**Background**
A consumer brand wants a dancing toy robot for children's indoor play, with one arm that blows mist and one that shoots a dart. A contract toy factory will make it. Children play with it on the floor unattended, so it has to free itself from furniture, survive rough hands and keep water away from its electrics.

**Goals**
- Drive itself over smooth floors at 0.15 to 0.3 m/s, and get away from obstacles unaided.
- Light up at head and wheels, and play at least two minutes of songs and speech.
- Take five commands at the front: power, loop, music, automatic play and spray.
- Pose by hand and stay there: shoulders at least 90° forward, elbows at least 40°.
- Blow a fine mist from one hand, from at least 2.5 ml of water that is filled and emptied without tools.
- Shoot one suction dart from the other hand with no more than 0.05 J, and refuse pencils and other objects.

**Constraints**
- 100,000 a year.
- With arms hanging: at most 185 mm high, 210 mm wide and 115 mm deep.
- At most 450 g with cells.
- 4.5 V from three AA cells, each up to 14.5 mm across and 50.5 mm long. An adult changes them with a tool, and no loose screw may result.
- EN 71-1, ASTM F963 and EN IEC 62115, including their drop tests. The dart must be at least 57 mm long.
- The factory moulds plastics and assembles by hand. Its tools open in one direction with at most two slides, and nothing may need fitting or adjusting on the line.

# The design

**What the floor and the child demand**

The robot is specified at 395 g with cells, or 3.9 N. Three cases size it: driving, being blocked by furniture, and being pulled, twisted or dropped. Water and a spring launcher add their own risks.

**Getting away from a wall with one motor**

1. *One motor and a swivelling drive.* Two driven wheels with a motor each would steer, but they would also need obstacle sensing. A second motor adds 1.5 A at stall to the 2.1 A starting peak, and 3.6 A exceeds the 3 A switch. I use one 130-size motor. A vertical shaft turns a small driven axle through 1:1 mitre gears, and the axle sits in a turret that can swivel endlessly about that shaft.

2. *Why the turret swings only when blocked.* I estimate the centre of mass 9 mm behind the turret, and a free tail axle runs 47 mm behind it. The driven tyres then carry at most 3.87 × 38/47 = 3.1 N. Rolling drag of a tenth of the weight needs 0.39 N × 10 mm = 4 mN·m. The same torque also twists the turret, so one tyre takes nearly the whole push. At friction 0.6 it slips at about 0.6 × 1.55 N × 10 mm = 9 mN·m. In free running the tyres therefore hold the turret straight. Against a wall the torque climbs until that tyre slips, and then the turret swings. A start at full torque, up to 87 mN·m, could swing it too, so the controller must ramp the motor up. The tail trails, so the face leads.

3. *Ratio.* Three spur stages, 8:32, 10:32 and 10:30, give 38.4:1. At 8,000 rpm the axle turns at 208 rpm, and 20 mm tyres give 0.22 m/s. At 65% efficiency the drive gives 20 mN·m rated and 87 at stall.

4. *Gear strength.* Stall puts 87/7.5 = 11.6 N on one tooth of the last pinion. Its root is 0.72 mm thick, 3 mm wide and 1.13 mm from the tip: 6 × 11.6 × 1.13/(3 × 0.72²) = 51 MPa. Moist PA6 yields at about 45 MPa, and the sharp root adds stress, so this is a miss. The controller cuts a stall within half a second, but that doesn't lower the load: it must also limit the stall current, or both gears need wider teeth. How much has to be worked out. At rated torque the stress is 12 MPa.

5. *Big wheels that carry nothing.* The 62 mm side wheels would take load off the driven tyres if they were fixed. Their steel stubs run in upright slots with 0.5 mm of float each way, so they roll under their own weight and catch the body when it leans. A runner in front, 0.7 mm above the floor, catches a nod.

**Finding room for cells, water and boards**

6. *Cells in the back.* Gearbox and motor fill the middle of the belly. Only 8 mm remains between a gearbox ear and the chassis's end wall, too little for a 14.5 mm cell. The three cells lie across the back instead. Their door has two tongues and a necked M2.5 screw, which a washer keeps captive.

7. *Water stays in the right arm.* A torso tank would put water beside the boards and a hose through a shoulder that turns 165°. The tank sits in the upper arm, behind an 8 mm filling mouth, and takes about 2.7 ml up to the mouth's inner end. One 3 × 4.5 mm silicone hose crosses only the elbow, which turns 60°. A spring presses a wick on a 16 mm perforated piezo disc between silicone gaskets. A 3.5 mm throat keeps fingers off the disc.

**A launcher that knows its own dart**

8. *The catch holds the dart.* A catch on the plunger would stay cocked for anything pushed down the barrel. Here the catch drops 0.55 mm into a neck in the dart's tail, so nothing else holds the spring. The 5.3 mm mouth is also too narrow for a pencil's shaft. The button moves 1.5 mm and clears the tail by 0.95 mm. A thin rod can still push the plunger back and be flung out when let go, so the plunger needs a lock that only the dart's tail opens; its room in the barrel has to be worked out.

9. *Spring.* 0.45 mm wire, 5.7 mm outside and nine active coils give about 0.32 N/mm. The force falls from 4.2 to 0.7 N over the 11 mm stroke, so the energy is (4.2 + 0.7)/2 × 0.011 = 0.027 J.

10. *Dart length.* The dart is 58 mm long. Its tail reaches up into the hollow elbow, so only 17 mm stands out of the muzzle. The TPE cup is moulded over a knob on the PP stem.

**Joints that stay where the child leaves them**

11. Rubber O-rings give friction without adjustment: 1.5 mm cord squeezed 20% at the shoulder, 1 mm cord squeezed 27% at the elbow. An arm of 35 g with its weight 60 mm out needs 0.02 N·m. I estimate 0.28 N·m of hold at the shoulder, still to be tested. Moulded stops limit the shoulder to 45° back and 120° forward, and the elbow to 10° back and 50° forward.

**Shells, leads and sound**

12. *Shells.* Torso, belly and arms are ABS halves that part on one upright seam, with screws from behind. Walls are 2.2 mm in the torso, 2 in the belly, 1.9 in the upper arms and 1.5 in the forearms. The wheel domes and face parts are PC for impact.

13. *Electrics.* Everything running draws 0.9 A. Plus passes the slide switch, a reverse-cell MOSFET and a resettable fuse. Power leads are 24 AWG and the rest 28 AWG. Seven bundles end in plugs keyed against reversal. The disc's two leads pass through the 9 mm bore of the right shoulder. A voice chip stores 170 s.

**How the pieces are made**

- *Injection moulding* suits 100,000 sets a year and forms nearly all the plastic pieces. Shells draw fore and aft, so their ribs taper from wall to tip. The nozzle needs two slides. The barrel needs more, because its neck bars the way to the ring-shaped hollow behind its muzzle. The hollow must open at the muzzle's front instead, which alters the look of the studs there.
- *Gears and bearings:* acetal case, pinion, output and mitre gears; PA6 cluster gears and turret.
- *Cold heading:* stub axles, output shaft and both small axles. Shoulders on the output shaft and the small axles set where their gears and wheels stop, so these need no gauge.
- *Pressed silicone:* gaskets and fill plug.
- *Coiled wire:* three springs, the wick's in stainless steel because it stands in water.
- *Bought:* motor, speaker, switch, piezo disc, hose, contacts, plugs, O-rings, gear pins, LEDs and screws.

**Order of assembly**

1. Press gear and wheels on the drive axle, wheels on the tail axle, and the output gear on its shaft.
2. Build turret, shaft and gears into the case, then close it and press in the motor.
3. Fit treads, front support and tail axle to the chassis, and screw in the drive. One gearbox socket is slotted to take up moulding scatter.
4. Screw panel and key board together through the belly front. Close the belly round chassis, wheel stubs and lamps.
5. Weld the tank to its cap. Build the mist unit and launcher, and close the forearms round them.
6. Close each upper arm round its elbow.
7. Fit contacts, switch, boards and speaker to the back. Lay in base and arms, plug in, and close with chest and helmet.
8. Load cells, plug and dart, and test.

For service, the cells need one screw. Wick and disc come out only after torso, right upper arm and right forearm are unscrewed, because each joint is trapped between the halves of the next shell.

**Check against the brief**

| Target | Verdict |
|---|---|
| 0.15 to 0.3 m/s | Met by calculation at 8,000 rpm, 0.22; to be measured with fresh and worn cells |
| Frees itself | To be tested; depends on floor friction |
| Lights; two minutes of sound | Met: a lamp in the head and one at each wheel, 170 s; loudness to be tested |
| Five commands | Met, five keys on the front panel |
| Shoulder 90°, elbow 40° | Met, 120° and 50°; hold to be tested |
| 2.5 ml, no tools | Volume and no tools met, about 2.7 ml; the toy lies on its side for filling. Emptying missed: when it is poured out, a little water stays round the mouth and more in the wick holder, and a child could breathe it stale. With the arm hanging, the first runs down into the holder, so the instructions must have the mist run until it stops; how wet the wick then stays is to be tested. To meet the need, the holder must get a drain that opens by hand |
| Fine mist; water kept from electrics | To be tested |
| Dart at most 0.05 J, at least 57 mm | Met, 0.027 J stored and 58 mm |
| Refuses other objects | Met for a pencil's shaft; missed for pencil points and thin rods, which enter the mouth, until the plunger has its lock; then to be tested |
| 185 × 210 × 115 mm | Met: 166 high, 187 wide with elbows straight, 101 deep. The specification's nominal 176 wide and 174 high differ from these |
| 450 g | Not shown: 395 g is the specification's nominal. The pieces' masses have to be added up, and the toy is to be weighed |
| 4.5 V, three AA, tool, captive screw | Met: 3 × 1.5 V; 14.8 mm of height for each cell, 54.3 mm of length for cell and spring; one screw, kept by its washer |
| Standards and drops | To be tested, once the plunger has its lock and the screw tubes' roots and the mist board are changed. The loose fill plug, 13 mm across, is a small part, so the buyer must confirm an age of 3 years or more |
| Two slides; no fitting | Slides missed by the barrel, until the hollow behind its muzzle is changed; no fitting met, as shoulders and blind bores set the pressed parts, and a fixed stop in the press the motor pinion |
| 100,000 a year | The processes suit it, but mould cycles and assembly time have to be worked out; not costed |

Weak spots I accept, but for the changes named:

- The plinth clears the floor by 3 mm, so deep carpet stops the robot.
- The two cluster gears run PA6 on PA6, and the mitre gears acetal on acetal. Wear needs a life test.
- Most screw tubes have sharp roots, which matter in drops. A shell that splits there can bare edges and live leads, so these roots need a radius, at the risk of sink marks.
- The disc sees about 90 V. Its wetted mesh is on the cells' minus, but the test house must assess it. A torn arm could put the live lead in a wet hand, so the mist board must limit its current to a harmless level and switch off when the disc's circuit opens. That level has to be worked out and measured, and may weaken the mist. The model that follows has none of the changes I ask for yet, and all of them must be in it before release.
- Plugs with equal ways can be swapped, so the final test must catch that.
- The speaker gets an estimated 40 to 50 mW, which may be quiet.

design.py (build123d, millimetres) builds the pieces and their assembly, and ends with product, the parts list, where each made piece names the folder of its shop programs. Its other words: bodies: what moves as one, the first standing still; joins: how the copies of a body hold; joints: a tree, each at 0 in the pose drawn; stops: copies that meet at the end of a range; couples: gears, screws, belts and cables; rolls: how it runs on the floor; springs: their two ends; cables: drawn only; order: each copy with the way it comes from, and how far; show: about six seconds of the product at work; along: threaded on before the wire is fixed; slings: cloth or cord fast to two bodies; yearly: how many are made in a year; spec: the ratings, loads, sizes and flows of such a product; drives: what moves each axis; tools: tool points with their payload. Part 1 of 4:

FILE: design.py
"""Dancing toy robot with a mist arm and a dart arm. Its front is -y, its own left is +x."""
import math
from bisect import bisect
from functools import cache
from itertools import accumulate

from build123d import *


# Mouldings and screws
WALL, BELLY_WALL, ARM_WALL, THIN = 2.2, 2, 1.9, 1.5
DRAFT, RIB_DRAFT = 1, 0.6
SHUT_OFF = 3  # lean of the edges along which a mould's halves shut on each other
ROOT = 0.8  # radius of the inside corners between walls
GATE_SINK = 0.5  # a gate's scar lies so far under a face that fits or runs
PLAY = 0.15
TIGHT, PRESS = 0.02, 0.08  # interference of a moulded bore: under a knurl, and round the motor's can
SCREW, ARM_SCREW = 2.3, 2.0  # tapping screws
SPIGOT, SCREW_SEAT = 1.2, 2.8  # a boss enters its tube; the head bears this far behind the joint
PEG, PEG_LENGTH = 2.2, 3  # of the trim pieces
LINE_WIDTH, LINE_DEPTH = 0.6, 0.35  # engraved panel lines
FAR = 200

# Side wheels
AXLE_Z = 31
WHEEL_D, WHEEL_X, WHEEL_WIDTH = 62, 42.6, 9.4
WHEEL_RIBS, WHEEL_RIB_HEIGHT, WHEEL_SPOKES = 112, 0.7, 5
HUB_D, HUB_LENGTH, DOME_SEAT = 6.6, 13.4, 1.3
DOME_D, DOME_FOOT, DOME_FACETS = 57.4, 6.6, 16
DOME_FLAT = DOME_D / 2 - GATE_SINK  # a flat for the gate, inside the wheel's rim
DOME_RINGS = [(29.6, 9), (24, 13.2), (17, 16.2), (9.5, 18), (4, 18.6)]  # radius and height of each ring of corners
STUB_D, STUB_HEAD, STUB_LENGTH, STUB_X = 3, (5.5, 1.3), 18, 30.8  # knurled where the wheel sits
WHEEL_FLOAT = 0.5  # the stubs rise and fall in slots, so the side wheels roll under their own weight and take none from the tyres
WHEEL_LAMP_X, WHEEL_LAMP_Z = 32.6, 50.5
LAMP_D, LAMP_FLANGE, LAMP_LEADS = 5, 5.8, 4

# Belly
BELLY_HALF, BELLY_R, BELLY_END_R = 42, 37.5, 33.6
APRON_RISE = 2.2
APRON = [(38, 75), (37, 46, 10), (31, 36, 14), (22, 32.2), (11.5, 29.2, 40)]
APRON_STEP, APRON_STEP_DEPTH = [(21.6, 63.4), (25.6, 63.4, 2), (25.4, 50, 14), (20, 41.6, 14), (8, 37.2, 30)], 0.5  # the hollow round the panel
BELLY_EDGE = [(0, 28.5), (11.5, 29.3), (22.2, 32.4), (22.2, 24.5, 0.4), (29.5, 24.4, 2.4), (39, 28.6, 2.4), (44, 33)]
BELLY_STUD, BELLY_STUD_D, BELLY_RIVET = (34.6, 34.6), 7.4, (37.4, 60)
BELLY_SCREWS = [(33, 58.5, 0), (32, 41.5, -14)]  # x, z and y of the joint
WAIST = [(-29, z, 29, z, depth, 2.6, 2.6) for z, depth in ((58, 16.8), (66, 17), (72, 18.6), (77, 20.2), (82, 20.5))]
WAIST_TOP = WAIST[-1][1]
WAIST_PLATES = [([(19.5, 66.6), (18.5, 71), (15, 73.2), (6.6, 75.8), (4.6, 74.2)], 0.5), ([(14, 66.6), (13.4, 69.6), (11, 71.2)], 0.9), ([(11.6, 66.6), (11.2, 68.2), (10, 68.9)], 1.3),
                ([(3.4, 75.2), (5.4, 78.5)], 0.5)]  # an outline and its rise
WAIST_FLANGE, WAIST_FLANGE_Z, WAIST_LEDGE = (32.4, 15), 79.4, 2  # at each side of both belly halves; it lies on a ledge in chest and back
HIP, HIP_R = (26, 65), 7.3

# Control panel, in its own frame: x across, y up the slope, z outward from the axle
PANEL_TILT, PANEL_THICK = 38, 1.6
PANEL = [(20.7, 70), (20.2, 57, 40), (18.4, 47, 9), (13, 42, 9)]  # seen from the front
PANEL_BOTTOM, PANEL_TOP, PANEL_LEDGE = 40.8, 64.2, 0.9
PANEL_POSTS = [(-12, -4), (12, -4)]
PANEL_LINES = [[(19, 4.8), (10.6, 4.4), (6.8, -0.9)], [(19, -0.6), (12, -0.8), (7, -8)], [(17, -6.2), (12, -6.6), (6, -13.4)]]
PANEL_BARS = [(5.4, -1), (4.6, -8.1), (3.8, -14.3)]  # the groove under each middle key: half its length, and its place up the slope
KEY_RISE = 1
KEY_FLANGE, KEY_FLOAT, KEY_TRAVEL = 0.8, 0.3, 0.25  # a key rests on its switch, with its flange clear of the panel
KEYS = {  # outline, and the middle of the switch under it
    "power": ([(6.4, 12), (8.2, 3.7), (5.3, 0.2), (-5.3, 0.2), (-8.2, 3.7), (-6.4, 12)], (0, 6)),
    "loop": ([(6, -2.2), (7.4, -3.8), (4.2, -7.1), (-4.2, -7.1), (-7.4, -3.8), (-6, -2.2)], (0, -4.6)),
    "music": ([(5.4, -9.1), (6.5, -10.4), (3.7, -13.2), (-3.7, -13.2), (-6.5, -10.4), (-5.4, -9.1)], (0, -11)),
    "auto": ([(18.4, 12.6), (17.2, 7.3), (11, 7.2), (9, 12)], (14, 9.8)),
    "spray": ([(-18.4, 12.6), (-17.2, 7.3), (-11, 7.2), (-9, 12)], (-14, 9.8)),
}
KEY_BOARD, KEY_BOARD_TOP = (-23, -14.5, 23, 13), 29
TACT = (4.2, 3.2, 1.6, 2.5)  # tact switch: length, width, case, over the button

# Chassis
DRUM_R, DRUM_HALF, RIM_Z = 31.5, 39.3, 32.5
PLINTH_Z, PLINTH_HALF = 3, (38, 21)
RAIL_X = (15, 21.8)
RAIL = [(-34.4, RIM_Z), (-34, 17, 14), (-27.5, 9, 8), (-18, 7)]
SILL = [(-23.3, 11), (-23.2, 8.2), (-18, 7.1), (-18, 11)]  # joins the two rails under the treads
NOSE_Z, NOSE_Y, NOSE_LEAN, NOSE_HALF, NOSE_FACE = (13.7, 28.7), -39.6, 1, 8.4, (5, 7.2)
LOUVRE_Z, LOUVRE_HALF = (14.7, 24.3), (4.4, 2.9)
FENDER = [(22.4, 10.8), (34, 11.8), (36, 10), (38.6, 10.6), (38.6, 16.8), (28.4, 17.2), (27.6, 26), (22.4, 26)]
FENDER_LINE = [(22.8, 13), (34.4, 14, 1.5), (36.8, 11.8)]
PLINTH_PAD = [(21.5, 7.8), (31, 7.8), (30, 5, 1), (22.5, 5, 1)]
TREAD_X, TREAD_ANGLES = (8.9, 14.8), (1, 13, 25, 42)
RIM_LUG_X = (24, 28)
STUB_RIB_HALF, STUB_WEB = 5, 1.2  # each stub's head bears on a rib, which two webs tie to the end wall against a pull on the wheel
TAIL_WHEEL_Y, TAIL_BOX_Y, TAIL_PLATE, TAIL_SCREW_Y = 45, 34.8, 3.2, 5.6  # the tail's wheels trail behind the turret and keep the face forward
TOE, TOE_R, TOE_RIB_R, TOE_HALF, TOE_LEAN = (-40.6, 6.4), 4.8, 5.7, 5.8, 30
TOE_HOLLOW = [(-TOE_R - 0.2, 0.3), (-2.5, 5.4, 6), (-2.2, 17), (-8, 17)]  # of the leg's front, along the leg
TOE_SCREW = (1.3, 12.8)  # its head: behind the leg's axis and along it
GEARBOX_POSTS, POST_D, POST_SOCKET = [(-23, -4), (24.6, 2)], 5.2, 1.5
POST_FLOAT = 0.3  # the gearbox's first socket is a slot toward the second, so much longer each way, and takes up the mouldings' shrinkage

TURRET_Y, TURRET_D, TURRET_GAP = -2, 32, 0.8  # ahead of both fixed axles, and of the centre of mass
SHAFT_D, SEAT_D, COLLAR_D, SHAFT_PLAY = 2, 2.5, 3, 0.15  # the steps of the shafts: each gear and wheel is pressed up to a shoulder
TYRE_D, TYRE_BORE, TYRE_X, TYRE_WIDTH = 20, 15, 8.4, 3.6
TYRE_RIB, TYRE_RIB_FACES = 0.7, (1.8, 2.7)  # a rib round each wheel lies in a groove of its tyre and keeps it on, both ways
TYRE_RIB_FLAT = TYRE_BORE / 2 + TYRE_RIB - GATE_SINK  # a flat for the gate, inside the tyre's groove
DRIVE_Z = TYRE_D / 2
TURRET_BOX, TURRET_ROOF, TURRET_SCREW_Y = (8.1, 7.6), 18.7, 11.4
JOURNAL_D, JOURNAL_PLAY, THRUST_D, THRUST_Z = 6.2, 0.2, 9.6, 19.2
MODULE, SHIFT, BACKLASH = 0.5, 0.25, 0.05
MOTOR_TEETH, WHEEL_TEETH, PINION_TEETH, OUTPUT_TEETH = 8, 32, 10, 30
ADDENDA = {MOTOR_TEETH: 0.95, PINION_TEETH: 1, WHEEL_TEETH: 1.1, OUTPUT_TEETH: 1.1}  # in modules: the contact ratio is 1.1 or more with all play taken up
MITRE_MODULE, MITRE_TEETH, MITRE_TOE, MITRE_BACK = 0.8, 12, 2.9, 6.4
OUTPUT_AT = (0, TURRET_Y)
SECOND_AT = (MODULE * (PINION_TEETH + OUTPUT_TEETH) / 2, TURRET_Y)
FIRST_AT = (SECOND_AT[0], TURRET_Y + MODULE * (PINION_TEETH + WHEEL_TEETH) / 2)
MOTOR_REACH, MOTOR_ANGLE = MODULE * (MOTOR_TEETH + WHEEL_TEETH) / 2, math.radians(200)
MOTOR_AT = (FIRST_AT[0] + MOTOR_REACH * math.cos(MOTOR_ANGLE), FIRST_AT[1] + MOTOR_REACH * math.sin(MOTOR_ANGLE))
CASE_Z, COVER_Z, CASE_ROOM, CASE_R = 22.4, 38.4, (-9.2, -11.5, 19.6, 18), 8.7
CASE_COLUMNS = [(-9, 17.8), (19.4, -11.3)]
OUTPUT_Z, OUTPUT_WIDTH = 27.8, 3
SECOND_Z, FIRST_Z, PINION_WIDTH, GEAR_WIDTH = 27.4, 31, 3.8, 2
MOTOR_PINION_Z, GEAR_PIN_LENGTH = 33.8, 16
PIN_SOCKET, PIN_ROOM, PIN_FLOOR = 1, 0.6, 0.9  # a gear pin's bore in the cover; room over the pin, whose length may stray 0.5 (ISO 2338); plastic under it
TIP_ROOM = 0.4  # between the first wheel's teeth and the cover's boss round the second pin
MOTOR_Z, MOTOR_CAN, MOTOR_EDGE, CRADLE_HEIGHT = COVER_Z + THIN, (20, 15, 25), 1, 11  # 130-size motor; its drawn can is rounded at the shaft's end

# Chest. A row is a section: x and z of its two ends, its depth, and its fullness at each end
SHOULDER_X, SHOULDER_Z, SHOULDER_DROOP, SHOULDER_R = 55.8, 105.5, 19, 18
SHOULDER = Pos(SHOULDER_X, 0, SHOULDER_Z) * Rot(0, SHOULDER_DROOP, 0)  # x along the shoulder's axis
CHEST = [(12, 71.5, 14, 135, 34.6, 2.9, 2.3), (23, 71, 26, 135, 34.4, 2.8, 2.3), (33, 73.2, 38, 133.8, 31.8, 2.6, 2.2),
         (41, 77.2, 48, 130.7, 27.4, 2.5, 2.05), (45.7, 81.7, 55.8, 127.3, 22.8, 2.3, 2)]
CHEST_END_R = 19.1
SCOOP_Z, SCOOP_R, SCOOP_Y, SCOOP_FLARE = 128.3, 35, -33, 10
BOWL, BOWL_R = (0, 4, 122.4), 40.8
STERNUM = Pos(0, -27.5, 87) * Rot(22, 0, 0)  # its face is y = 0
STERNUM_OUTLINE, ARCH = [(13.5, -15), (6, 13)], [(21, 70), (12.5, 79.6, 6)]
EMBLEM = [(5.9, 4.3), (8.4, -5.5), (5.2, -5.5), (3, -0.1)]
EMBLEM_DOT, STERNUM_SLOTS = (4.3, 2), [(-2.4, 2), (-4.7, 2.6)]  # the slots between the emblem's legs: a height and half a length
COLLAR_INSERT = [(10.4, 105.2), (12.1, 103.8), (11.9, 97.4), (6, 95.4)]
COLLAR_PEG = (7, 101.5)
LENS_AT, LENS_D, LENS_YAW = (42.9, -29.3, 104.2), 14.6, 32
FIN, FIN_Y = [(35.7, 125), (43.2, 137.6, 1.2), (45.4, 137.6, 2), (53.6, 134.8, 1.5), (55.2, 117.5)], (-5.5, 13)  # rooted so deep that its hollow opens fully into the chest's
FIN_INSET = [(43, 132.7), (45, 135.4), (52.1, 132.7), (52.1, 129.8)]
CHEST_LINES = [[(37.6, 128.6), (41.4, 128.2, 1), (42.4, 124.6, 2), (52.8, 118.2, 2.5), (56.6, 119.2, 1), (57.8, 115.5)],
               [(19.2, 95.6), (19.2, 90, 7), (22.3, 84.4, 1), (25.8, 85.5, 1.5), (31.6, 80.6, 1), (31, 78.4, 0.6), (33.5, 77.6)]]
CHEST_DASHES = [[(25.1, 83.2), (26.5, 82)], [(28.2, 80.6), (29.5, 79.4)]]
CHEST_RIVETS, LENS_TICKS = [(44.9, 125.3), (52.7, 120.7)], [[(39, 97.6), (37, 94.6)], [(47.8, 110), (49.8, 113)]]
CHEST_SCREWS = [(45.5, 123.5, 0), (35.8, 85, 0)]
SHOULDER_STUB_D, SHOULDER_BORE, SHOULDER_RING, SHOULDER_FLANGE = 14, 9, (12, 1.5), (8.5, 12.5)
SHOULDER_RIB, SHOULDER_TIP, SHOULDER_RANGE = (-7.6, -5.2), -10.8, (-45, 120)

# Head
HEAD_Z, HEAD_R, BAND_R, CREST_R, SHIELD_R = 125.5, 38.9, 39.8, 40.2, 38.6
BAND_BOTTOM = [(-45, 96.8), (-21.4, 127), (3, 128.2)]  # y and z
BAND_TOP = [(-45, 106.2), (-20.6, 135.2), (-12.8, 141.2), (14, 149)]
WINDOW = [(-45, 108.8), (-22.3, 135.7), (-14, 142.6), (-3.8, 146.5), (-3.5, 170)]
SHIELD_LEDGE = 1.6
CREST = [(13.8, 0), (11.9, -19, 30), (8.6, -32.6)]  # x and y
CREST_TIP_Z, CREST_TAIL_Y, CREST_CORNER, CREST_NOTCH = 145, 22, 2.6, (5, 0.6)
CREST_BADGE = [(4.6, 152.2, 1), (6, 159), (4, 159), (3.8, 161.5, 0.6)]
VISOR = [(2.8, 125.6), (25.4, 137.4, 1), (26.8, 144.8, 1.5), (22.6, 147.2, 2)]
VISOR_NOTCH_Z, CHIN_SLOT = 141.5, (2.6, 113.3, 1)
HELMET_SCREWS = [(0, 160, 0)]

BAY_HALF, BAY_Z, BAY_Y, BAY_WALL = 28, 80.6, (24, 39.4), 3.1  # three AA cells, 14.5 x 50.5 at most
CELL_D, CELL_LENGTH, CELL_PITCH = 14.3, 50.3, 14.8
CELL_Y, CELL_Z = BAY_Y[0] + CELL_PITCH / 2, [BAY_Z + CELL_PITCH * (k + 0.5) for k in range(3)]
BAY_TOP = BAY_Z + 3 * CELL_PITCH
CONTACT_THICK, CONTACT_WIDTH, CONTACT_TAIL, CONTACT_STUD = 0.4, 12, (2.4, 13), 0.8  # stock AA contacts; they slide into slots in the bay's ends
CONTACT_LIP, PLATE_X = 1, BAY_HALF - CONTACT_THICK - 0.05
DOOR_THICK, DOOR_TONGUE_X, DOOR_SCREW_Z, DOOR_LUG = 2, 14, 75, 7.4
DOOR_CATCH = (3.3, 1.7)  # half width and depth of the pocket for each tongue
DOOR_SCREW, DOOR_NECK, DOOR_WASHER = (2.5, 6), (1.8, 2.6), (5, 0.5)  # a washer on its neck keeps the M2.5 screw in the door, as EN IEC 62115 asks
BOARD_THICK, BOARD_Y = 1.2, 16.5
MAIN_BOARD, MAIN_BOARD_Z, MIST_BOARD, MIST_BOARD_Z = (52, 26), 112, (44, 14), 90.5
WIRE_D, POWER_WIRE_D = 0.8, 1.1  # 28 and 24 AWG
SERIES = {"PH": (2, 1.95, (-2.8, 1.7), 6, 8), "XH": (2.5, 2.45, (-3.4, 2.35), 7, 9.8)}  # JST, 2 A and 3 A: pitch, end wall, sides, height, and height when mated
SOCKET_FLOOR = 1.6
SOCKETS = {  # series, ways, the first pin on its board, and that board's middle
    "cells": ("XH", 2, (17, 9.8), MAIN_BOARD_Z),
    "motor": ("PH", 2, (-7, -9.3), MAIN_BOARD_Z),
    "disc": ("PH", 2, (-12, -3.4), MIST_BOARD_Z),
    "keys": ("PH", 3, (2, -9.3), MAIN_BOARD_Z),
    "mist": ("PH", 3, (-19, -9.3), MAIN_BOARD_Z),
    "lamps": ("PH", 4, (13, -9.3), MAIN_BOARD_Z),
    "head": ("PH", 4, (-12, 10.3), MAIN_BOARD_Z),
}
PAD_PITCH, MIST_PADS, KEY_PADS = 3.6, (-12.6, 5), (-3.6, 11)  # the small boards come with their leads soldered in: the first hole of each row
BOARD_HOLE_INSET = 3.6
SPEAKER_D, SPEAKER_Y, SPEAKER_Z, SPEAKER_DEPTH, SPEAKER_POST_X = 28, 19, 139.5, 5.5, 19
SPEAKER_PAD, PAD_SQUEEZE = (12, 6.4, 1.5), 0.5  # foam
HEAD_LAMP_Z = 130
SWITCH_AT, SWITCH_SCREW, SWITCH_TRAVEL = (38.6, 19.6, 104), 9.5, 3

# Arms, sized as the left one; the right one is its mirror image
ELBOW_X, ELBOW_Z, ELBOW_SPLAY = 70, 82, 14.5
ELBOW = Pos(ELBOW_X, 0, ELBOW_Z) * Rot(0, -ELBOW_SPLAY, 0)  # x along the elbow's axis
ELBOW_RANGE, LEFT_BEND, RIGHT_BEND = (-10, 50), 24, 31
UPPER_ARM = [(53.8, 87.2, 63.8, 122.3, 17.5, 2, 2), (57.6, 83.6, 65.5, 121.8, 17.1, 2, 2), (63.4, 81, 67.3, 120.8, 16.5, 2.1, 2), (71.2, 82.7, 68.7, 120, 15.1, 2, 2)]
CAP_X, CAP_Z, CAP_SIZE = 9.2, 18.9, (17.2, 13.2)  # in the elbow's frame; half height and half depth
SHOULDER_CAP = [(0.05, 1, 1), (2.9, 0.91, 0.92), (5.4, 0.72, 0.76)]  # a height, and the share of the oval that is left there
FILLER_CAP = [(0.05, 1, 1), (2.4, 0.84, 0.82), (4.3, 0.46, 0.52)]
CAP_TAB = [(-3.5, 4), (-3.6, 0), (-2.4, -3.4), (5.2, -3.4), (6.8, 0), (6.7, 4)]
CAP_DISH, CAP_GROOVE = (11.2, 8.9), (0.89, 0.925)  # half sizes of the oval rim; the shares of the oval between which the groove runs
UPPER_LINE, UPPER_RIVETS = [(65.1, 123), (63.6, 103, 12), (56.4, 91)], [(71.8, 88.4), (60.2, 88.8)]
PLUG_D, PLUG_HEIGHT, PLUG_FLUTES = 13, 5, 6
UPPER_SCREWS = [(64.8, 113, 0), (58.4, 92, 0)]
KNUCKLE_R, KNUCKLE_HALF, KNUCKLE_WALL, CHEEK = 6.4, 4.65, 1.8, (4.9, 9.05)  # the elbow's three ribs are a fork and its knuckle
ELBOW_RING, ELBOW_RING_X, ELBOW_LUG = (7, 1), 7.35, (9.6, 40)  # bore and cord; radius and width in degrees
ELBOW_SQUEEZE = 0.27  # of the friction rings' cord: more than the mouldings stray
GUN_FOREARM = [(-9.4, -7, 15, -7, 9.4, 2.4, 2.4), (-12.4, -9.6, 16.9, -9.6, 12.2, 2.4, 2.4), (-14, -17, 17, -17, 14, 2.4, 2.4),
               (-14, -25, 16.6, -25, 14.2, 2.4, 2.4), (-12.6, -32, 15.4, -32, 13.2, 2.4, 2.4), (-10.6, -38, 13.4, -38, 11.6, 2.3, 2.3)]
GUN_LINES = [[(-13.6, -32.2), (8.4, -33.8, 9), (13.4, -20.5, 8), (18, -13.6)], [(-13, -34.6), (9.6, -36, 11), (15.2, -21.4, 6), (18, -17.6)]]
GUN_VENT_X, GUN_SLATS = (-7.2, 2.4), (-19.4, -21.5, -23.6)
GUN_SCREWS = [(-6.4, -10.8, 0), (11.6, -27.5, 0)]
MIST_FOREARM = [(-11.4, -7, 12.6, -7, 9.4, 2.3, 2.3), (-14.6, -10, 15.2, -10, 12.4, 2.3, 2.3), (-16.4, -20, 16.4, -20, 14.4, 2.3, 2.3),
                (-14.8, -30, 16.2, -30, 14, 2.3, 2.3), (-12.4, -38, 14.6, -38, 12.9, 2.3, 2.3), (-10.4, -44, 13.2, -44, 11.4, 2.3, 2.3)]
MIST_PLATE = [(-2, -8.4, 4), (-6.2, -15, 6), (-4.6, -26, 10), (1.4, -47, 1.5), (10.8, -47, 1.5), (15, -26, 10), (13, -13, 6), (8, -8.4, 4)]
MIST_STRIP, MIST_LINES = [(2.4, -28), (8, -28.8), (9.4, -43.4), (6.4, -43.4)], (-16.2, -25.5, -35.5, -42)
MIST_LENS_AT, MIST_LENS_D, MIST_LENS_YAW = (3.4, -15.8, -16.2), 11, 16
MIST_SCREWS = [(-7.4, -12.9, 0), (8.6, -12.9, 0)]

# Launcher, in the left forearm's frame
GUN_X, BUTTON_Z, BUTTON_D, BUTTON_TRAVEL = 1, -19.6, 6.4, 1.5
CATCH_THICK, CATCH_HALF, CATCH_Y = 2.2, 7.4, (-9.2, 7.5)
CATCH_TOP = BUTTON_Z + CATCH_THICK / 2
PLUNGER_D, PLUNGER_LENGTH, PLUNGER_FLOOR, STROKE = 8, 6, 1.5, 11
PLUNGER_FLAT = PLUNGER_D / 2 - GATE_SINK  # a flat for the gate, clear of the barrel's bore
BARREL_D, BARREL_NECK, BARREL_LID, MUZZLE_WALL = 13.4, 11.2, 1.2, 1.6
LID_TOP = CATCH_TOP - CATCH_THICK - 0.05
BARREL_TOP = LID_TOP - BARREL_LID
LID_LEAD = 0.5  # leads the square shoulder of the dart's neck into the lid as the dart leaves
MUZZLE_D, MUZZLE_Z, MUZZLE_STUDS = 20, (-38.15, -44), 8
DART_D, DART_COLLAR, DART_TIP, DART_CUP_D = 5, -53.5, -61, 10
DART_LENGTH = 58  # EN 71-1 and ASTM F963 ask 57 of a suction dart; its tail reaches up into the elbow's knuckle
DART_TAIL = DART_TIP + DART_LENGTH
TAIL_D, TAIL_NECK, TAIL_PLAY = 3.8, 2.5, 0.3  # the catch drops 0.55 into the neck, and lets go with 0.95 to spare
PLUNGER_NOSE = MUZZLE_Z[1] + MUZZLE_WALL + STROKE
SPRING_FOOT = PLUNGER_NOSE + PLUNGER_FLOOR
DART_SPRING = dict(wire=0.45, outer=5.7, active_coils=9, free_length=21, fitted_length=round(BARREL_TOP - SPRING_FOOT, 2))  # 4.2 N cocked, 0.03 J
BUTTON_SPRING = dict(wire=0.3, outer=3.6, active_coils=4, free_length=6.5, fitted_length=4.4)

TANK_HALF, TANK_R, TANK_WALL, TANK_DEPTH, TANK_FLANGE = (8.3, 9.6), 5, 1.1, 13.7, 1.1
FILL_BORE, DIRECTOR = 8, 0.4  # the energy director is drawn as moulded; the weld melts it down
HOSE_D, HOSE_BORE, NIPPLE_D, NIPPLE_BORE, NIPPLE_LENGTH = 4.5, 3, 4, 2, 4
TANK_OUTLET = (-1.2, -CAP_X)  # over the elbow's knuckle, toward the outside of its bend
TANK_VENT, HOLDER_VENT, VENT_D, VENT_PATCH = (-4, 0), (-4.8, 0), 1.2, (4, 0.2)  # air enters the tank as it mists, and leaves the wick holder as it fills

MIST_X, MIST_TURN = 1, -45  # the leads and the two snaps lie in the forearm's corners
HOLDER_D, HOLDER_WALL, HOLDER_TOP, HOLDER_KEY = 14, 1.3, -18.2, 1.4
SEAT_Z, SEAT_R, RIM_R, FLANGE_TOP = -35.4, 9, 10.1, -34
DISC_D, DISC_THICK, WICK, WICK_RIBS = 16, 0.6, (5, 12), 3  # perforated piezo disc, 110 kHz
GASKET_THICK, GASKET_SQUEEZE = 1.3, 0.25
GASKET_SEAT = 2 * (GASKET_THICK - GASKET_SQUEEZE) + DISC_THICK
WICK_FOOT = SEAT_Z - GASKET_THICK + GASKET_SQUEEZE
WICK_SPRING = dict(wire=0.3, outer=4.6, active_coils=5, free_length=7.5, fitted_length=round(HOLDER_TOP - HOLDER_WALL - WICK_FOOT - WICK[1], 2))  # holds the wick on the disc with 0.45 N
SNAP_WIDTH, SNAP_THICK, SNAP_BARB = 2.2, 1.1, 0.45
SNAP_ROOM = 0.2  # the nozzle's loops can pass the barbs by so much before it meets the holder's rim; the gaskets push it back
NOZZLE_D, NOZZLE_TIP, TIE_Z = 14, -45, -24
NOZZLE_THROAT = 3.5  # passes the mist, but neither a finger nor the dart


# ---------------------------------------------------------------- features

PLANES = {"x": (Plane.YZ, 1), "y": (Plane.XZ, -1), "z": (Plane.XY, 1)}
FRONT, BACK = -1, 1


def cut(*shapes):
    add(shapes, mode=Mode.SUBTRACT)


def keep(shape):
    add(shape, mode=Mode.INTERSECT)


def tan(degrees):
    return math.tan(math.radians(degrees))


def polar(r, degrees):
    return r * math.cos(math.radians(degrees)), r * math.sin(math.radians(degrees))


def rect(u0, v0, u1, v1):
    return [(u0, v0), (u1, v0), (u1, v1), (u0, v1)]


def flipped(points):
    return [(-p[0], *p[1:]) for p in points]


def symmetric(points):
    """A whole outline from its +x half."""
    return points + flipped([p for p in points if p[0]])[::-1]


def pair(shape):
    return [shape, shape.mirror(Plane.YZ)]


def shifted(points, by, closed=True):
    """Each corner moved to the left of the run, so that its sides stay parallel."""
    spots, out = [Vector(*p[:2]) for p in points], []
    for k, p in enumerate(spots):
        sides = [p - spots[k - 1]] * (closed or k > 0) + [spots[(k + 1) % len(spots)] - p] * (closed or k < len(spots) - 1)
        a, b = (Vector(-s.Y, s.X).normalized() for s in (sides[0], sides[-1]))
        q = p + (a + b) * (by / (1 + a.dot(b)))
        out.append((q.X, q.Y, *points[k][2:]))
    return out


def inset(points, by):
    area = sum(a[0] * b[1] - a[1] * b[0] for a, b in zip(points, points[1:] + points[:1]))
    return shifted(points, math.copysign(1, area) * by)


def gate_room(points, du, dv):
    """An inlay's outline with its last side moved out, so that its pocket has room for the gate's scar."""
    return points[:-2] + [(u + du, v + dv) for u, v in points[-2:]]


def stroke(points, width=LINE_WIDTH):
    """The outline of a line of that width."""
    return shifted(points, width / 2, False) + shifted(points, -width / 2, False)[::-1]


def slot_ring(start, end, width=2):
    """A line drawn round a slot whose end centres are given."""
    with BuildSketch() as sketch:
        middle = Vector(start) / 2 + Vector(end) / 2
        SlotCenterPoint(middle, end, width)
        SlotCenterPoint(middle, end, width - 1, mode=Mode.SUBTRACT)
    return sketch.sketch


def outline(points, r=0):
    """A sketch through corners (u, v), or (u, v, radius)."""
    with BuildSketch() as sketch:
        Polygon(*[p[:2] for p in points], align=None)
        for p in points:
            if radius := p[2] if len(p) > 2 else r:
                fillet(sketch.vertices().sort_by_distance((*p[:2], 0))[0], radius)
    return sketch.sketch


def prism(profile, axis, start, end, angle=DRAFT, r=0):
    """An outline or sketch across that axis, drawn from start to end; it narrows by the draft angle, or widens if this is negative."""
    plane, sign = PLANES[axis]
    base = plane.offset(sign * start)
    way = base.z_dir * math.copysign(1, sign * (end - start))
    with BuildPart() as part:
        extrude(base * (outline(profile, r) if isinstance(profile, list) else profile), abs(end - start), dir=way)
        if angle:
            draft([f for f in part.faces() if abs(f.normal_at().dot(way)) < 0.5], Plane(base.origin, z_dir=way), angle)
    return part.part


def turned(profile, axis="z", at=(0, 0)):
    """A profile of corners (radius, height) or (radius, height, fillet), revolved about an axis through at."""
    plane, sign = PLANES[axis]
    with BuildPart() as part:
        revolve(Plane.XZ * outline([(p[0], sign * p[1], *p[2:]) for p in profile]), Axis.Z)
    return part.part.moved(plane.location * Pos(*at))


def pin(d, axis, at, start, end, angle=DRAFT):
    return turned([(0, start), (d / 2, start), (d / 2 - abs(end - start) * tan(angle), end), (0, end)], axis, at)


def ball(centre, r):
    return Pos(centre) * Rot(0, 0, 90) * Rot(0, 90, 0) * Rot(0, 0, 180) * Solid.make_sphere(r)


def block(x0, y0, z0, x1, y1, z1):
    return Solid.make_box(x1 - x0, y1 - y0, z1 - z0, Plane((x0, y0, z0)))


def half(side):
    """All that lies on that side of the seam."""
    return block(-FAR, min(0, side * FAR), -FAR, FAR, max(0, side * FAR), FAR)


def wedge(x0, x1, side, reach=45, angle=RIB_DRAFT):
    """A slice across x with draft on both faces, thickest at the seam."""
    return prism(rect(x0, -FAR, x1, FAR), "y", -side * 0.5, side * reach, angle)


def disc(d, x0, x1, side):
    """A disc about the x axis whose faces have draft from the seam."""
    return pin(d, "x", (0, 0), x0, x1, 0) & wedge(x0, x1, side, d / 2 + 1)


def rib(points, side, tip=0, reach=45):
    """A rib that thickens from its tip to the wall of the shell on that side."""
    return prism(points, "y", tip or -side * 2, side * reach, -RIB_DRAFT)


def sideways(points):
    """An outline in y and z, through the whole width."""
    return prism(points, "x", -FAR / 2, FAR / 2, 0)


def above(line):
    """All that lies above a line in y and z."""
    return sideways(line + [(line[-1][0], FAR), (line[0][0], FAR)])


def bounds(frame, x, half_height):
    """The two ends of a section that stands across a frame's x axis."""
    low, high = ((frame * Pos(x, 0, z)).position for z in half_height)
    return low.X, low.Z, high.X, high.Z


def even(rows, count):
    """Rows at even steps, on curves that pass through the given ones and never overshoot them."""
    steps = [max(math.dist(a[:2], b[:2]), math.dist(a[2:4], b[2:4]), abs(a[4] - b[4])) for a, b in zip(rows, rows[1:])]
    rates = [[(v - u) / h for u, v in zip(a, b)] for a, b, h in zip(rows, rows[1:], steps)]
    slopes = [rates[0], *([2 * p * q / (p + q) if p * q > 0 else 0 for p, q in zip(a, b)] for a, b in zip(rates, rates[1:])), rates[-1]]
    run, out = [0, *accumulate(steps)], []
    for i in range(count):
        s = run[-1] * i / (count - 1)
        k = min(bisect(run, s), len(steps)) - 1
        t, h = (s - run[k]) / steps[k], steps[k]
        out.append([(1 + 2 * t) * (1 - t) ** 2 * a + t * (1 - t) ** 2 * h * p + t * t * (3 - 2 * t) * b + t * t * (t - 1) * h * q
                    for a, b, p, q in zip(rows[k], rows[k + 1], slopes[k], slopes[k + 1])])
    return out


def hull(rows, side, wall=0.0, count=10, closed=True):
    """Half of a sculpted body, lofted through rows, and a little past the seam. With wall: the room that far inside it."""
    rows, grid, past = even(rows, count), [], 1 + wall / 4
    for x0, z0, x1, z1, depth, n0, n1 in rows:
        low, high, line = Vector(x0, -side * past, z0), Vector(x1, -side * past, z1), []
        for c, s in (polar(1, 15 * k) for k in range(13)):
            n = n0 if c > 0 else n1
            r = (abs(c) ** n + abs(s) ** n) ** (-1 / n)
            line.append((low + high) / 2 + (low - high) / 2 * r * c * (1 - 0.02 * r * s) + Vector(0, side * (depth + past) * r * s, 0))
        grid.append(line)
    wires, ends = [], []
    for i, line in enumerate(grid):
        before, after, middle = grid[max(i - 1, 0)], grid[min(i + 1, count - 1)], (line[0] + line[-1]) / 2
        up = (line[-1] - line[0]).normalized()
        onward = Vector(up.Z, 0, -up.X)
        onward *= math.copysign(1, onward.dot(after[6] - before[6]))
        lean = tan(DRAFT) * (1 - 2 * i / (count - 1))
        points = []
        for k, p in enumerate(line):
            across = (line[k + 1] - line[k - 1]).cross(onward).normalized() if 0 < k < 12 else up
            across *= math.copysign(1, across.dot(p - middle))
            run = after[k] - before[k]
            q = p - across * wall * min(math.hypot(1, run.dot(across) / run.dot(onward)), 1.6)
            points.append(q + onward * (lean * side * q.Y))
        away = Vector(0, side, 0) + onward * lean
        tangents = [(up * 0.03 + away * s) * abs(a.Y - b.Y) for s, (a, b) in ((1, points[:2]), (-1, points[-2:]))]
        wires.append(Wire([Edge.make_spline(points, tangents, parameters=list(range(13)), scale=False), Edge.make_line(points[-1], points[0])]))
        if i in (0, count - 1):
            ends.append(Plane(Vector(middle.X, 0, middle.Z), z_dir=(onward - Vector(0, side * lean, 0)) * (-1 if i else 1)).offset(wall))
    body = Solid.make_loft(wires)
    for end in ends if closed and wall > 0 else []:
        body = body.split(end)
    return body


def at_level(shape, z, axis=Axis.Z):
    """The edges that lie wholly at that height."""
    return ShapeList(e for e in shape.edges() if all(abs((e @ t).dot(axis.direction) - z) < 0.001 for t in (0, 0.3, 0.6, 1)))


def eased(shape, z, r=ROOT, axis=Axis.Z):
    """A block or a pocket with its edges at that height rounded."""
    with BuildPart() as part:
        add(shape)
        fillet(at_level(part, z, axis), r)
    return part.part


def footed(shape, z, r=ROOT, axis=Axis.Z, down=0.5):
    """A boss, rib or wall that stands at that height, with a fillet round its root and a foot that reaches down into its floor."""
    way = axis.direction * math.copysign(1, z - shape.center().dot(axis.direction))
    sole = shape.faces().sort_by(Axis((0, 0, 0), way))[-1]
    with BuildPart() as part:
        add(shape)
        extrude(Face(sole.outer_wire().offset_2d(r + 0.05)), down, dir=way)
        rim = [e for e in at_level(part, z, axis) if sole.distance_to(e @ 0.5) < 0.001]
        fillet(rim, r)
    return part.part


def pilot(d, axis, at, start, end):
    """The hole that a tapping screw of that size cuts its thread in."""
    return pin(round(0.82 * d, 1), axis, at, start, end, RIB_DRAFT)


def bosses(screws, d=SCREW):
    """Screw bosses of a front shell."""
    return [pin(2 * d + 0.8, "y", (x, z), y or 2, -45, -RIB_DRAFT) for x, z, y in screws]


def tubes(screws, d=SCREW):
    """The tubes of a back shell that meet them."""
    return [pin(2 * d + 3 + 0.7 * bool(y), "y", (x, z), -2, 45, -RIB_DRAFT) for x, z, y in screws]


def wells(screws, d=SCREW):
    """Room for each screw's head and driver."""
    return [pin(2 * d + 0.4, "y", (x, z), y + SCREW_SEAT, 48, -RIB_DRAFT) for x, z, y in screws]


def finish_bosses(skin, screws, d=SCREW):
    """A spigot on each boss, and its pilot hole, cored down to the wall."""
    add([pin(2 * d - 0.1, "y", (x, z), y - 0.5, y + SPIGOT, 0) for x, z, y in screws])
    floors = [min(p.Y for p, _ in skin.faces().sort_by(SortBy.AREA)[-1].find_intersection_points(Axis((x, 0, z), (0, 1, 0)))) + 2.4 for x, z, y in screws]
    cut(*[pilot(d, "y", (x, z), y + 2, max(floor, y + SPIGOT - 7 * d)) for (x, z, y), floor in zip(screws, floors)])


def finish_tubes(screws, d=SCREW):
    """The part of each tube that crosses the seam, its socket, screw hole and well."""
    if long := [pin(2 * d + 3, "y", (x, z), y, 0.5, -RIB_DRAFT) for x, z, y in screws if y]:
        add(long)
    cut(*[turned([(0, y - 1), (d + 0.1, y - 1), (d + 0.1, y + SPIGOT), (d / 2 + PLAY, y + SPIGOT), (d / 2 + PLAY, y + 4), (0, y + 4)], "y", (x, z)) for x, z, y in screws])
    cut(*wells(screws, d))


def both(screws):
    return screws + flipped(screws)


def involute(teeth, module, shift, addendum):
    """A tooth's flank from root to tip, as (radius, half its width in degrees)."""
    pitch = teeth * module / 2
    base, root, tip = pitch * math.cos(math.radians(20)), pitch - module * (1.25 - shift), pitch + module * (addendum + shift)
    roll = lambda r: math.sqrt(max(r / base, 1) ** 2 - 1) - math.acos(min(base / r, 1))
    width = (module * (math.pi / 2 + 2 * shift * tan(20)) - BACKLASH) / (2 * pitch) + roll(pitch)
    start = max(root, base)
    return [(r, math.degrees(width - roll(r))) for r in [root] * (root < base) + [start, (start + tip) / 2, tip]]


def spur(teeth):
    """Involute teeth; the pinions are shifted out and the wheels in."""
    flank = involute(teeth, MODULE, SHIFT if teeth < 17 else -SHIFT, ADDENDA[teeth])
    with BuildSketch() as sketch:
        with BuildLine():
            for k in range(teeth):
                up, down, onward = ([polar(r, 360 * j / teeth + way * a) for r, a in flank] for j, way in ((k, -1), (k, 1), (k + 1, -1)))
                for line in (up, down):
                    ThreePointArc(*line[-3:])
                    if len(line) > 3:
                        Line(*line[:2])
                Line(up[-1], down[-1])
                Line(down[0], onward[0])
        make_face()
    return sketch.sketch


# ---------------------------------------------------------------- belly

ON_AXLE = Pos(0, 0, AXLE_Z)
ON_PANEL = ON_AXLE * Rot(90 - PANEL_TILT, 0, 0)
PANEL_OUTLINE = symmetric(PANEL + [(5, PANEL_BOTTOM, 20)])


def belly_r(x):
    return BELLY_R - (BELLY_R - BELLY_END_R) * (x / 40) ** 2


@cache
def barrel(grow=0.0, shoulder=None):
    """The belly's drum about the x axis, grown by so much; with shoulder it falls away beyond that x."""
    x, r = (shoulder, belly_r(shoulder) + grow) if shoulder else (40, BELLY_END_R + grow)
    middle, end = ((x + 3.5, r - 1.9), (x + 7, r - 5.6)) if shoulder else ((41.6, r - 1), (42.4, r - 3))
    with BuildPart() as drum:
        with BuildSketch(Plane.XZ):
            with BuildLine():
                ThreePointArc((-x, -r), (0, -BELLY_R - grow), (x, -r))
                for s in (1, -1):
                    ThreePointArc((s * x, -r), (s * middle[0], -middle[1]), (s * end[0], -end[1]))
                Polyline((end[0], -end[1]), (end[0], 0), (-end[0], 0), (-end[0], -end[1]))
            make_face()
        revolve(axis=Axis.X)
    return drum.part


@cache
def waist(side, wall=0.0):
    return hull(WAIST, side, wall, 7, closed=False)


def belly_body(side, wall=0.0):
    """Drum, apron and waist of one half: the outside, or the room so far inside it."""
    with BuildPart() as body:
        add(ON_AXLE * barrel(-wall))
        if side == FRONT:
            band = prism(inset(symmetric(APRON + [(0, 28.3)]), wall * 1.3), "y", 2, -45, RIB_DRAFT) & ON_AXLE * barrel(APRON_RISE - wall, 30)
            add(band - prism(inset(symmetric([(21, 80)] + PANEL[1:] + [(5, PANEL_BOTTOM, 20)]), -PLAY - wall * 1.3), "y", -41, 3, RIB_DRAFT))
        add(pair(ball((HIP[0], 0, HIP[1]), HIP_R - wall)))
        keep(wedge(wall - BELLY_HALF, BELLY_HALF - wall, side))
        add(waist(side, wall))
    return body.part


def belly_opening(side):
    """All that lies under the belly's lower edge, which leans down toward the seam."""
    return prism(inset(symmetric(BELLY_EDGE + [(44, -20)]), -0.7), "y", side * 41, 0, SHUT_OFF)


def over_waist(side):
    """All that lies over the waist's rim, which leans down from the seam."""
    return above([(side * y, WAIST_TOP - y * tan(SHUT_OFF)) for y in (-1, 45)])


def belly_seats():
    """The slots on the seam for the stub axles, and the bores for the wheel lamps."""
    x, r = WHEEL_LAMP_X, LAMP_FLANGE / 2 + 0.05
    lamp = turned([(0, x - 2), (2, x - 2), (2, x), (r, x), (r, x + 2), (2.2, x + 2), (2.2, BELLY_HALF + 1), (0, BELLY_HALF + 1)], "x", (0, WHEEL_LAMP_Z))
    with BuildSketch(mode=Mode.PRIVATE) as slot:
        SlotCenterToCenter(2 * WHEEL_FLOAT, STUB_D + 0.25, rotation=90)
    return pair(lamp) + pair(ON_AXLE * prism(slot.sketch, "x", DRUM_HALF - 0.5, BELLY_HALF + 1, 0))


def belly_shell(side):
    """What both halves have: seats for the stub axles and lamps, and the ledges and ribs that trap the chassis."""
    screws, (high, low), inner = both(BELLY_SCREWS), (z for _, z, _ in BELLY_SCREWS), BELLY_HALF - BELLY_WALL
    with BuildPart() as room:
        add(belly_body(side, BELLY_WALL))
        fillet([e for e in room.edges() if abs(e.center().X) > inner - 1 and e.geom_type != GeomType.LINE], ROOT)
        cut(*(bosses if side == FRONT else tubes)(screws))
        if side == BACK:
            fillet([e for e in room.edges(Select.NEW) if e.center().Y > 0 and e.center().Z < (high + low) / 2], ROOT)  # the roots of the long tubes
        cut(*pair(rib(rect(STUB_X + 0.4, AXLE_Z + STUB_D / 2 + WHEEL_FLOAT + 0.1, STUB_X + 1.9, low - (4.6 if side == FRONT else 2)), side)))
        cut(*pair(rib(rect(WHEEL_LAMP_X - 1.2, low + (4.5 if side == FRONT else 2), WHEEL_LAMP_X + 0.9, high - 1), side)))
        cut(*pair(rib(rect(RIM_LUG_X[0], RIM_Z - 2 * WALL, RIM_LUG_X[1], RIM_Z - WALL - PLAY), side, side * (DRUM_R + 0.2))))
        if side == FRONT:
            cut(*[r & ON_PANEL * block(-FAR, -FAR, KEY_BOARD_TOP, FAR, FAR, FAR) for r in pair(rib(rect(21.2, 43, 22.6, 53), side, -15))])
        else:
            cut(rib(rect(MOTOR_AT[0] - 0.8, MOTOR_Z + MOTOR_CAN[2] + 0.2, MOTOR_AT[0] + 0.8, 70), side, MOTOR_AT[1] + 5.3, 20))
    with BuildPart() as shell:
        add(belly_body(side))
        if side == BACK:
            fillet([e for e in shell.edges() if HIP[1] - 2 < e.center().Z < HIP[1] + HIP_R and 1 < e.center().Y and abs(e.center().X) < HIP[0] + HIP_R], ROOT)  # where waist and hips meet the drum
        else:
            for plate, rise in WAIST_PLATES:
                add(prism(symmetric(plate), "y", -5, -25) & waist(side, -rise))
            cut(prism(symmetric(APRON_STEP), "y", -17, -45, -RIB_DRAFT) - ON_AXLE * barrel(APRON_RISE - APRON_STEP_DEPTH))
            add(pair(pin(2.6, "y", BELLY_RIVET, -5, -30, 0.1) & ON_AXLE * barrel(0.5)))
            x, z = BELLY_STUD
            y = -math.sqrt(belly_r(x) ** 2 - (z - AXLE_Z) ** 2)
            add(pair(turned([(0, y + 1.5), (BELLY_STUD_D / 2 + 0.6, y + 1.5), (BELLY_STUD_D / 2 - 0.4, y - 1.9, 0.9), (0, y - 1.9)], "y", (x, z))))
        x, y = WAIST_FLANGE
        add(pair(prism(rect(20, WAIST_FLANGE_Z, x, 90), "y", -side * 0.5, side * y, RIB_DRAFT) & waist(side, -4)))
        keep(half(side))
        cut(room.part)
        cut(belly_opening(side), over_waist(side))
        add(pair(ON_AXLE * disc(9, inner + 0.2, BELLY_HALF - 0.2, side) & half(side)))
        cut(*belly_seats())
    return shell.part


def panel_window():
    return prism(inset(PANEL_OUTLINE, PANEL_LEDGE), "y", -41, -9, RIB_DRAFT) & prism(rect(-30, 30, 30, PANEL_TOP), "y", -17, -50, -2)


@cache
def make_belly_front():
    with BuildPart() as belly:
        add(belly_shell(FRONT))
        cut(panel_window())
        cut(prism(rect(-5.6, PANEL_BOTTOM - 0.1, 5.6, PANEL_BOTTOM + 3), "y", -38, -30, RIB_DRAFT))
        finish_bosses(ON_AXLE * barrel(), both(BELLY_SCREWS))
    return belly.part


@cache
def make_belly_back():
    with BuildPart() as belly:
        add(belly_shell(BACK))
        finish_tubes(both(BELLY_SCREWS))
    return belly.part


@cache
def make_panel():
    to_panel = ON_PANEL.inverse()
    with BuildPart() as panel:
        add(prism(PANEL_OUTLINE, "y", -41, -5, RIB_DRAFT).moved(to_panel))
        keep(barrel(PANEL_THICK))
        cut(barrel(0.05))
        keep(prism(symmetric([(25, -20), (25, 19.4), (19, 17.6, 20), (9, 15.6, 40)]), "z", 45, 25, RIB_DRAFT))
        lines = [prism(stroke(line, 0.8), "z", 30, 45, 0) for line in PANEL_LINES]
        bars = [prism(stroke([(-x, y), (x, y)]), "z", 30, 45, 0) for x, y in PANEL_BARS]
        cut(*[s - barrel(PANEL_THICK - 0.45) for s in bars + [s for line in lines for s in pair(line)]])
        add([pin(2 * SCREW, "z", at, KEY_BOARD_TOP, 45, -DRAFT) & barrel(0.5) for at in PANEL_POSTS])
        cut(*[pilot(SCREW, "z", at, KEY_BOARD_TOP, KEY_BOARD_TOP + 7) for at in PANEL_POSTS])
        cut(*[prism(inset(points, -0.2), "z", 30, 45, 0, 0.9) for points, _ in KEYS.values()])
    return panel.part


def key(name):
    points, at = KEYS[name]
    with BuildPart() as cap:
        add(prism(inset(points, -0.1), "z", 30, 44, RIB_DRAFT, 0.8) & barrel(PANEL_THICK + KEY_RISE))
        add(prism(inset(points, -KEY_FLANGE), "z", 30, 44, 0, 1.2) & barrel(0.05 - KEY_FLOAT))
        cut(barrel(-1 - KEY_FLOAT))
        if name == "music":
            cut(block(-FAR, -FAR, 0, FAR, min(y for _, y in points) - 0.35, FAR))
        if name == "power":
            cut(prism(inset(points, 1.1), "z", 30, 44, 0) & barrel(PANEL_THICK - 0.4))
        add(pin(2.2, "z", at, KEY_BOARD_TOP + TACT[3], 44, -DRAFT) & barrel(PANEL_THICK))
    return cap.part


def make_power_key():
    return key("power")


def make_loop_key():
    return key("loop")


def make_music_key():
    return key("music")


def make_auto_key():
    return key("auto")


def make_spray_key():
    return key("spray")


# ---------------------------------------------------------------- chassis

ON_TOE = Pos(0, *TOE) * Rot(-TOE_LEAN, 0, 0)


def drum(r):
    """The chassis's tub: a half drum with drafted ends, run up to the rim."""
    wall = DRUM_R - r
    return prism([(-r, AXLE_Z + 4), (-r, AXLE_Z), (r, AXLE_Z), (r, AXLE_Z + 4)], "x", -45, 45, 0) + pin(2 * r, "x", (0, AXLE_Z), -45, 45, 0) & prism(rect(wall - DRUM_HALF, -50, DRUM_HALF - wall, 50), "z", RIM_Z + wall, PLINTH_Z + wall, RIB_DRAFT)


def nose(wall=0.0):
    loops = [Plane.XY.offset(z) * outline(inset(symmetric([(w, -20), (w, NOSE_Y + lean + 2.2), (face, NOSE_Y + lean)]), wall))
             for z, w, face, lean in ((NOSE_Z[0] + wall, NOSE_HALF - 0.4, NOSE_FACE[0], NOSE_LEAN), (NOSE_Z[1] + 5 * bool(wall), NOSE_HALF + 0.14 * bool(wall), NOSE_FACE[1], 0))]
    return Solid.make_loft([loop.wire() for loop in loops], ruled=True)

def chassis_body(wall=0.0):
    x, y = PLINTH_HALF
    with BuildPart() as body:
        add(drum(DRUM_R - wall))
        add(prism(rect(wall - x, wall - y, x - wall, y - wall), "z", PLINTH_Z + wall, 16, -2, 4.5 - wall))
        add(prism(rect(wall - TAIL_HALF, 10, TAIL_HALF - wall, 45), "z", DRIVE_Z + wall, RIM_Z + wall, -SHUT_OFF)
            & prism(rect(-20, 0, 20, TAIL_BOX_Y - wall), "z", DRIVE_Z, RIM_Z + wall, -RIB_DRAFT if wall else RIB_DRAFT))
        add(nose(wall * 0.9))
        rail = prism(shifted(RAIL, wall, False) + [(-18, RIM_Z)], "x", *RAIL_X, 0)
        add(pair(rail & prism(rect(RAIL_X[0] + wall * 0.8, -45, RAIL_X[1] - wall * 0.8, 0), "z", RIM_Z + 1, 0, RIB_DRAFT)))
    return body.part


TREAD_PEG = (sum(TREAD_X) / 2, -25)
TAIL_HALF, TAIL_END = TURRET_BOX[0], TAIL_WHEEL_Y + TAIL_SCREW_Y + 3.8
TAIL_BRACKET = symmetric([(TAIL_HALF - 0.1, TAIL_BOX_Y - 1), (TAIL_HALF - 0.1, TAIL_END, 3)])
TAIL_SCREWS = [(0, TAIL_WHEEL_Y + s * TAIL_SCREW_Y) for s in (1, -1)]
SADDLE_Z, SADDLE_HALF = AXLE_Z - STUB_D / 2 - WHEEL_FLOAT - 0.1, STUB_D / 2 + 0.05
SADDLE = symmetric([(SADDLE_HALF + 5 * tan(SHUT_OFF), SADDLE_Z + 5), (SADDLE_HALF, SADDLE_Z, STUB_D / 2)])


def tail_bearing():
    """The bore for the tail's axle, half in the chassis and half in its cap; it bears at both ends."""
    land, relief, x = (SEAT_D + SHAFT_PLAY) / 2, COLLAR_D / 2 + 0.2, TAIL_HALF + 1
    return turned([(0, -x), (land, -x), (land, -MITRE_BACK), (relief, -MITRE_BACK), (relief, MITRE_BACK), (land, MITRE_BACK), (land, x), (0, x)], "x", (TAIL_WHEEL_Y, DRIVE_Z))


def stub_rib():
    """The rib behind a stub's head, with its two webs."""
    face, back, outer, inner = STUB_X + PLAY + 0.1, STUB_X + 1.8, STUB_RIB_HALF, STUB_RIB_HALF - STUB_WEB
    side = [(face, outer), (DRUM_HALF, outer), (DRUM_HALF, inner), (back, inner, ROOT)]
    return prism(side + [(x, -y, *r) for x, y, *r in side[::-1]], "z", RIM_Z + 2, 0, -RIB_DRAFT)


@cache
def make_chassis():
    with BuildPart() as room:
        add(chassis_body(WALL))
        cut(*[pin(POST_D, "z", at, CASE_Z, 0, -RIB_DRAFT) for at in GEARBOX_POSTS])
        cut(*pair(stub_rib()))
        cut(prism(rect(-3, -39, 3, -30.5), "z", 22, 10, -DRAFT) & ON_TOE * block(-9, -20, 0, 9, 20, TOE_SCREW[1]))
    with BuildPart() as chassis:
        add(chassis_body())
        add(pair(prism(FENDER, "y", -10, -36, 0) & pin(2 * DRUM_R + 2.6, "x", (0, AXLE_Z), 0, 45, 0)))
        cut(*pair(prism(stroke(FENDER_LINE), "y", -10, -36, 0) - pin(2 * DRUM_R + 1.6, "x", (0, AXLE_Z), 0, 45, 0)))
        add(pair(prism(PLINTH_PAD, "y", 1 - PLINTH_HALF[1], -PLINTH_HALF[1] - 0.9, 5)))
        add(prism(SILL, "x", -RAIL_X[0] - 1, RAIL_X[0] + 1, 0))
        add([lug for s in (1, -1) for lug in pair(prism(rect(RIM_LUG_X[0], s * 30.5, RIM_LUG_X[1], s * 33.2), "z", RIM_Z, RIM_Z - WALL))])
        add(pair(prism(rect(NOSE_HALF + 1.2, -DRUM_R + 1, RAIL_X[0] + 0.5, RAIL[0][0] + 0.1), "z", RIM_Z, RIM_Z - THIN)))
        # Bracket for the tail's axle
        add(prism(TAIL_BRACKET, "z", DRIVE_Z, DRIVE_Z + TAIL_PLATE))
        add([pin(2 * SCREW + 0.6, "z", at, DRIVE_Z, DRIVE_Z + 8.5, RIB_DRAFT) for at in TAIL_SCREWS])
        gusset = prism(rect(5, TAIL_BOX_Y - 1, 6.6, TAIL_END), "z", DRIVE_Z, 28, RIB_DRAFT)
        add(pair(gusset & sideways([(30, DRIVE_Z + 1), (TAIL_END - 2, DRIVE_Z + 1), (TAIL_END - 2, DRIVE_Z + TAIL_PLATE + 1), (TAIL_BOX_Y, 27), (30, 27)])))
        cut(room.part)
        low, high = LOUVRE_Z
        louvres = [(NOSE_Y + deep - 0.15 * k, low + (high - low) * (k + share) / 4) for k in range(4) for deep, share in ((1.7, 0.02), (1.15, 1))]
        cut(prism(symmetric([(LOUVRE_HALF[0], low), (LOUVRE_HALF[1], high)]), "y", -45, -35, 0) & sideways([(-45, low - 1), (louvres[0][0], low - 1), *louvres, (louvres[-1][0], high + 1), (-45, high + 1)]))
        cut(pin(TURRET_D + 2 * TURRET_GAP, "z", (0, TURRET_Y), 0, PLINTH_Z + WALL + 0.5, 0))
        cut(sideways(SADDLE))
        cut(*[pilot(SCREW, "z", at, CASE_Z, CASE_Z - 15) for at in GEARBOX_POSTS])
        cut(prism(rect(-1.35, -36.4, 1.35, -31.6), "z", 13, 22, -DRAFT, 1.3))
        cut(tail_bearing(), *[pilot(SCREW, "z", at, DRIVE_Z, DRIVE_Z + 7.3) for at in TAIL_SCREWS])
        cut(*pair(prism(rect(TREAD_PEG[0] - 1.1, TREAD_PEG[1] - 1.2, TREAD_PEG[0] + 1.1, TREAD_PEG[1] + 1.2), "z", 9, 20, -RIB_DRAFT)))
    return chassis.part


def make_tread():
    width = TREAD_X[1] - TREAD_X[0]
    steps = [polar(DRUM_R + h, 180 + a) for a0, a1 in zip(TREAD_ANGLES, TREAD_ANGLES[1:]) for h, a in ((1.3, a0 + 0.4), (1.9, a1))]
    with BuildPart() as tread:
        add(prism(steps + [polar(20, 180 + TREAD_ANGLES[-1]), polar(20, 180 + TREAD_ANGLES[0] + 0.4)], "x", -width / 2, width / 2, 0))
        cut(pin(2 * DRUM_R + 0.1, "x", (0, 0), -width, width, 0))
        y, z = TREAD_PEG[1], -math.sqrt(DRUM_R**2 - TREAD_PEG[1] ** 2)
        add(prism([(y - 1.1, z + 0.7), (y + 1.1, z - 2.2), (y + 1.1, z + 4), (y - 1.1, z + 4)], "x", -1, 1, 0))
    return tread.part


def make_front_support():
    with BuildPart() as leg:
        add(prism(rect(-TOE_HALF, -TOE_R, TOE_HALF, TOE_R), "z", 0, 16, DRAFT, 1.2))
        cut(sideways(TOE_HOLLOW))
        add(prism(rect(-TOE_HALF, -TOE_R, TOE_HALF, TOE_R), "z", 0, -6, DRAFT, 1.2) & turned([(0, -7), (TOE_R - 0.02, -7), (TOE_R - 0.02, 7), (0, 7)], "x"))
        add(turned([(0, -2.5), (TOE_RIB_R, -2.2, 1.2), (TOE_RIB_R, 2.2, 1.2), (0, 2.5)], "x"))
        cut(block(-20, -FAR, NOSE_Z[0], 20, 0, 50).moved(ON_TOE.inverse()))
        cut(*pair(prism(rect(2, -1, 4.3, 3.2), "z", 14, -2, DRAFT, 0.7)), pilot(SCREW, "z", (0, TOE_SCREW[0]), 14, -3.6))
    return leg.part


def make_tail_cap():
    with BuildPart() as cap:
        add(prism(rect(0.1 - TAIL_HALF, 2 * TAIL_WHEEL_Y - TAIL_END, TAIL_HALF - 0.1, TAIL_END), "z", DRIVE_Z, DRIVE_Z - TAIL_PLATE, DRAFT, 3))
        cut(tail_bearing())
        cut(*[pin(2 * SCREW + 0.4, "z", at, TURRET_SEAT, 0, -DRAFT) for at in TAIL_SCREWS])
        cut(*[pin(SCREW + 0.3, "z", at, 0, DRIVE_Z, 0) for at in TAIL_SCREWS])
    return cap.part


# ---------------------------------------------------------------- side wheels, about z from their inner faces

RIB_SPAN = (1.3, 8)
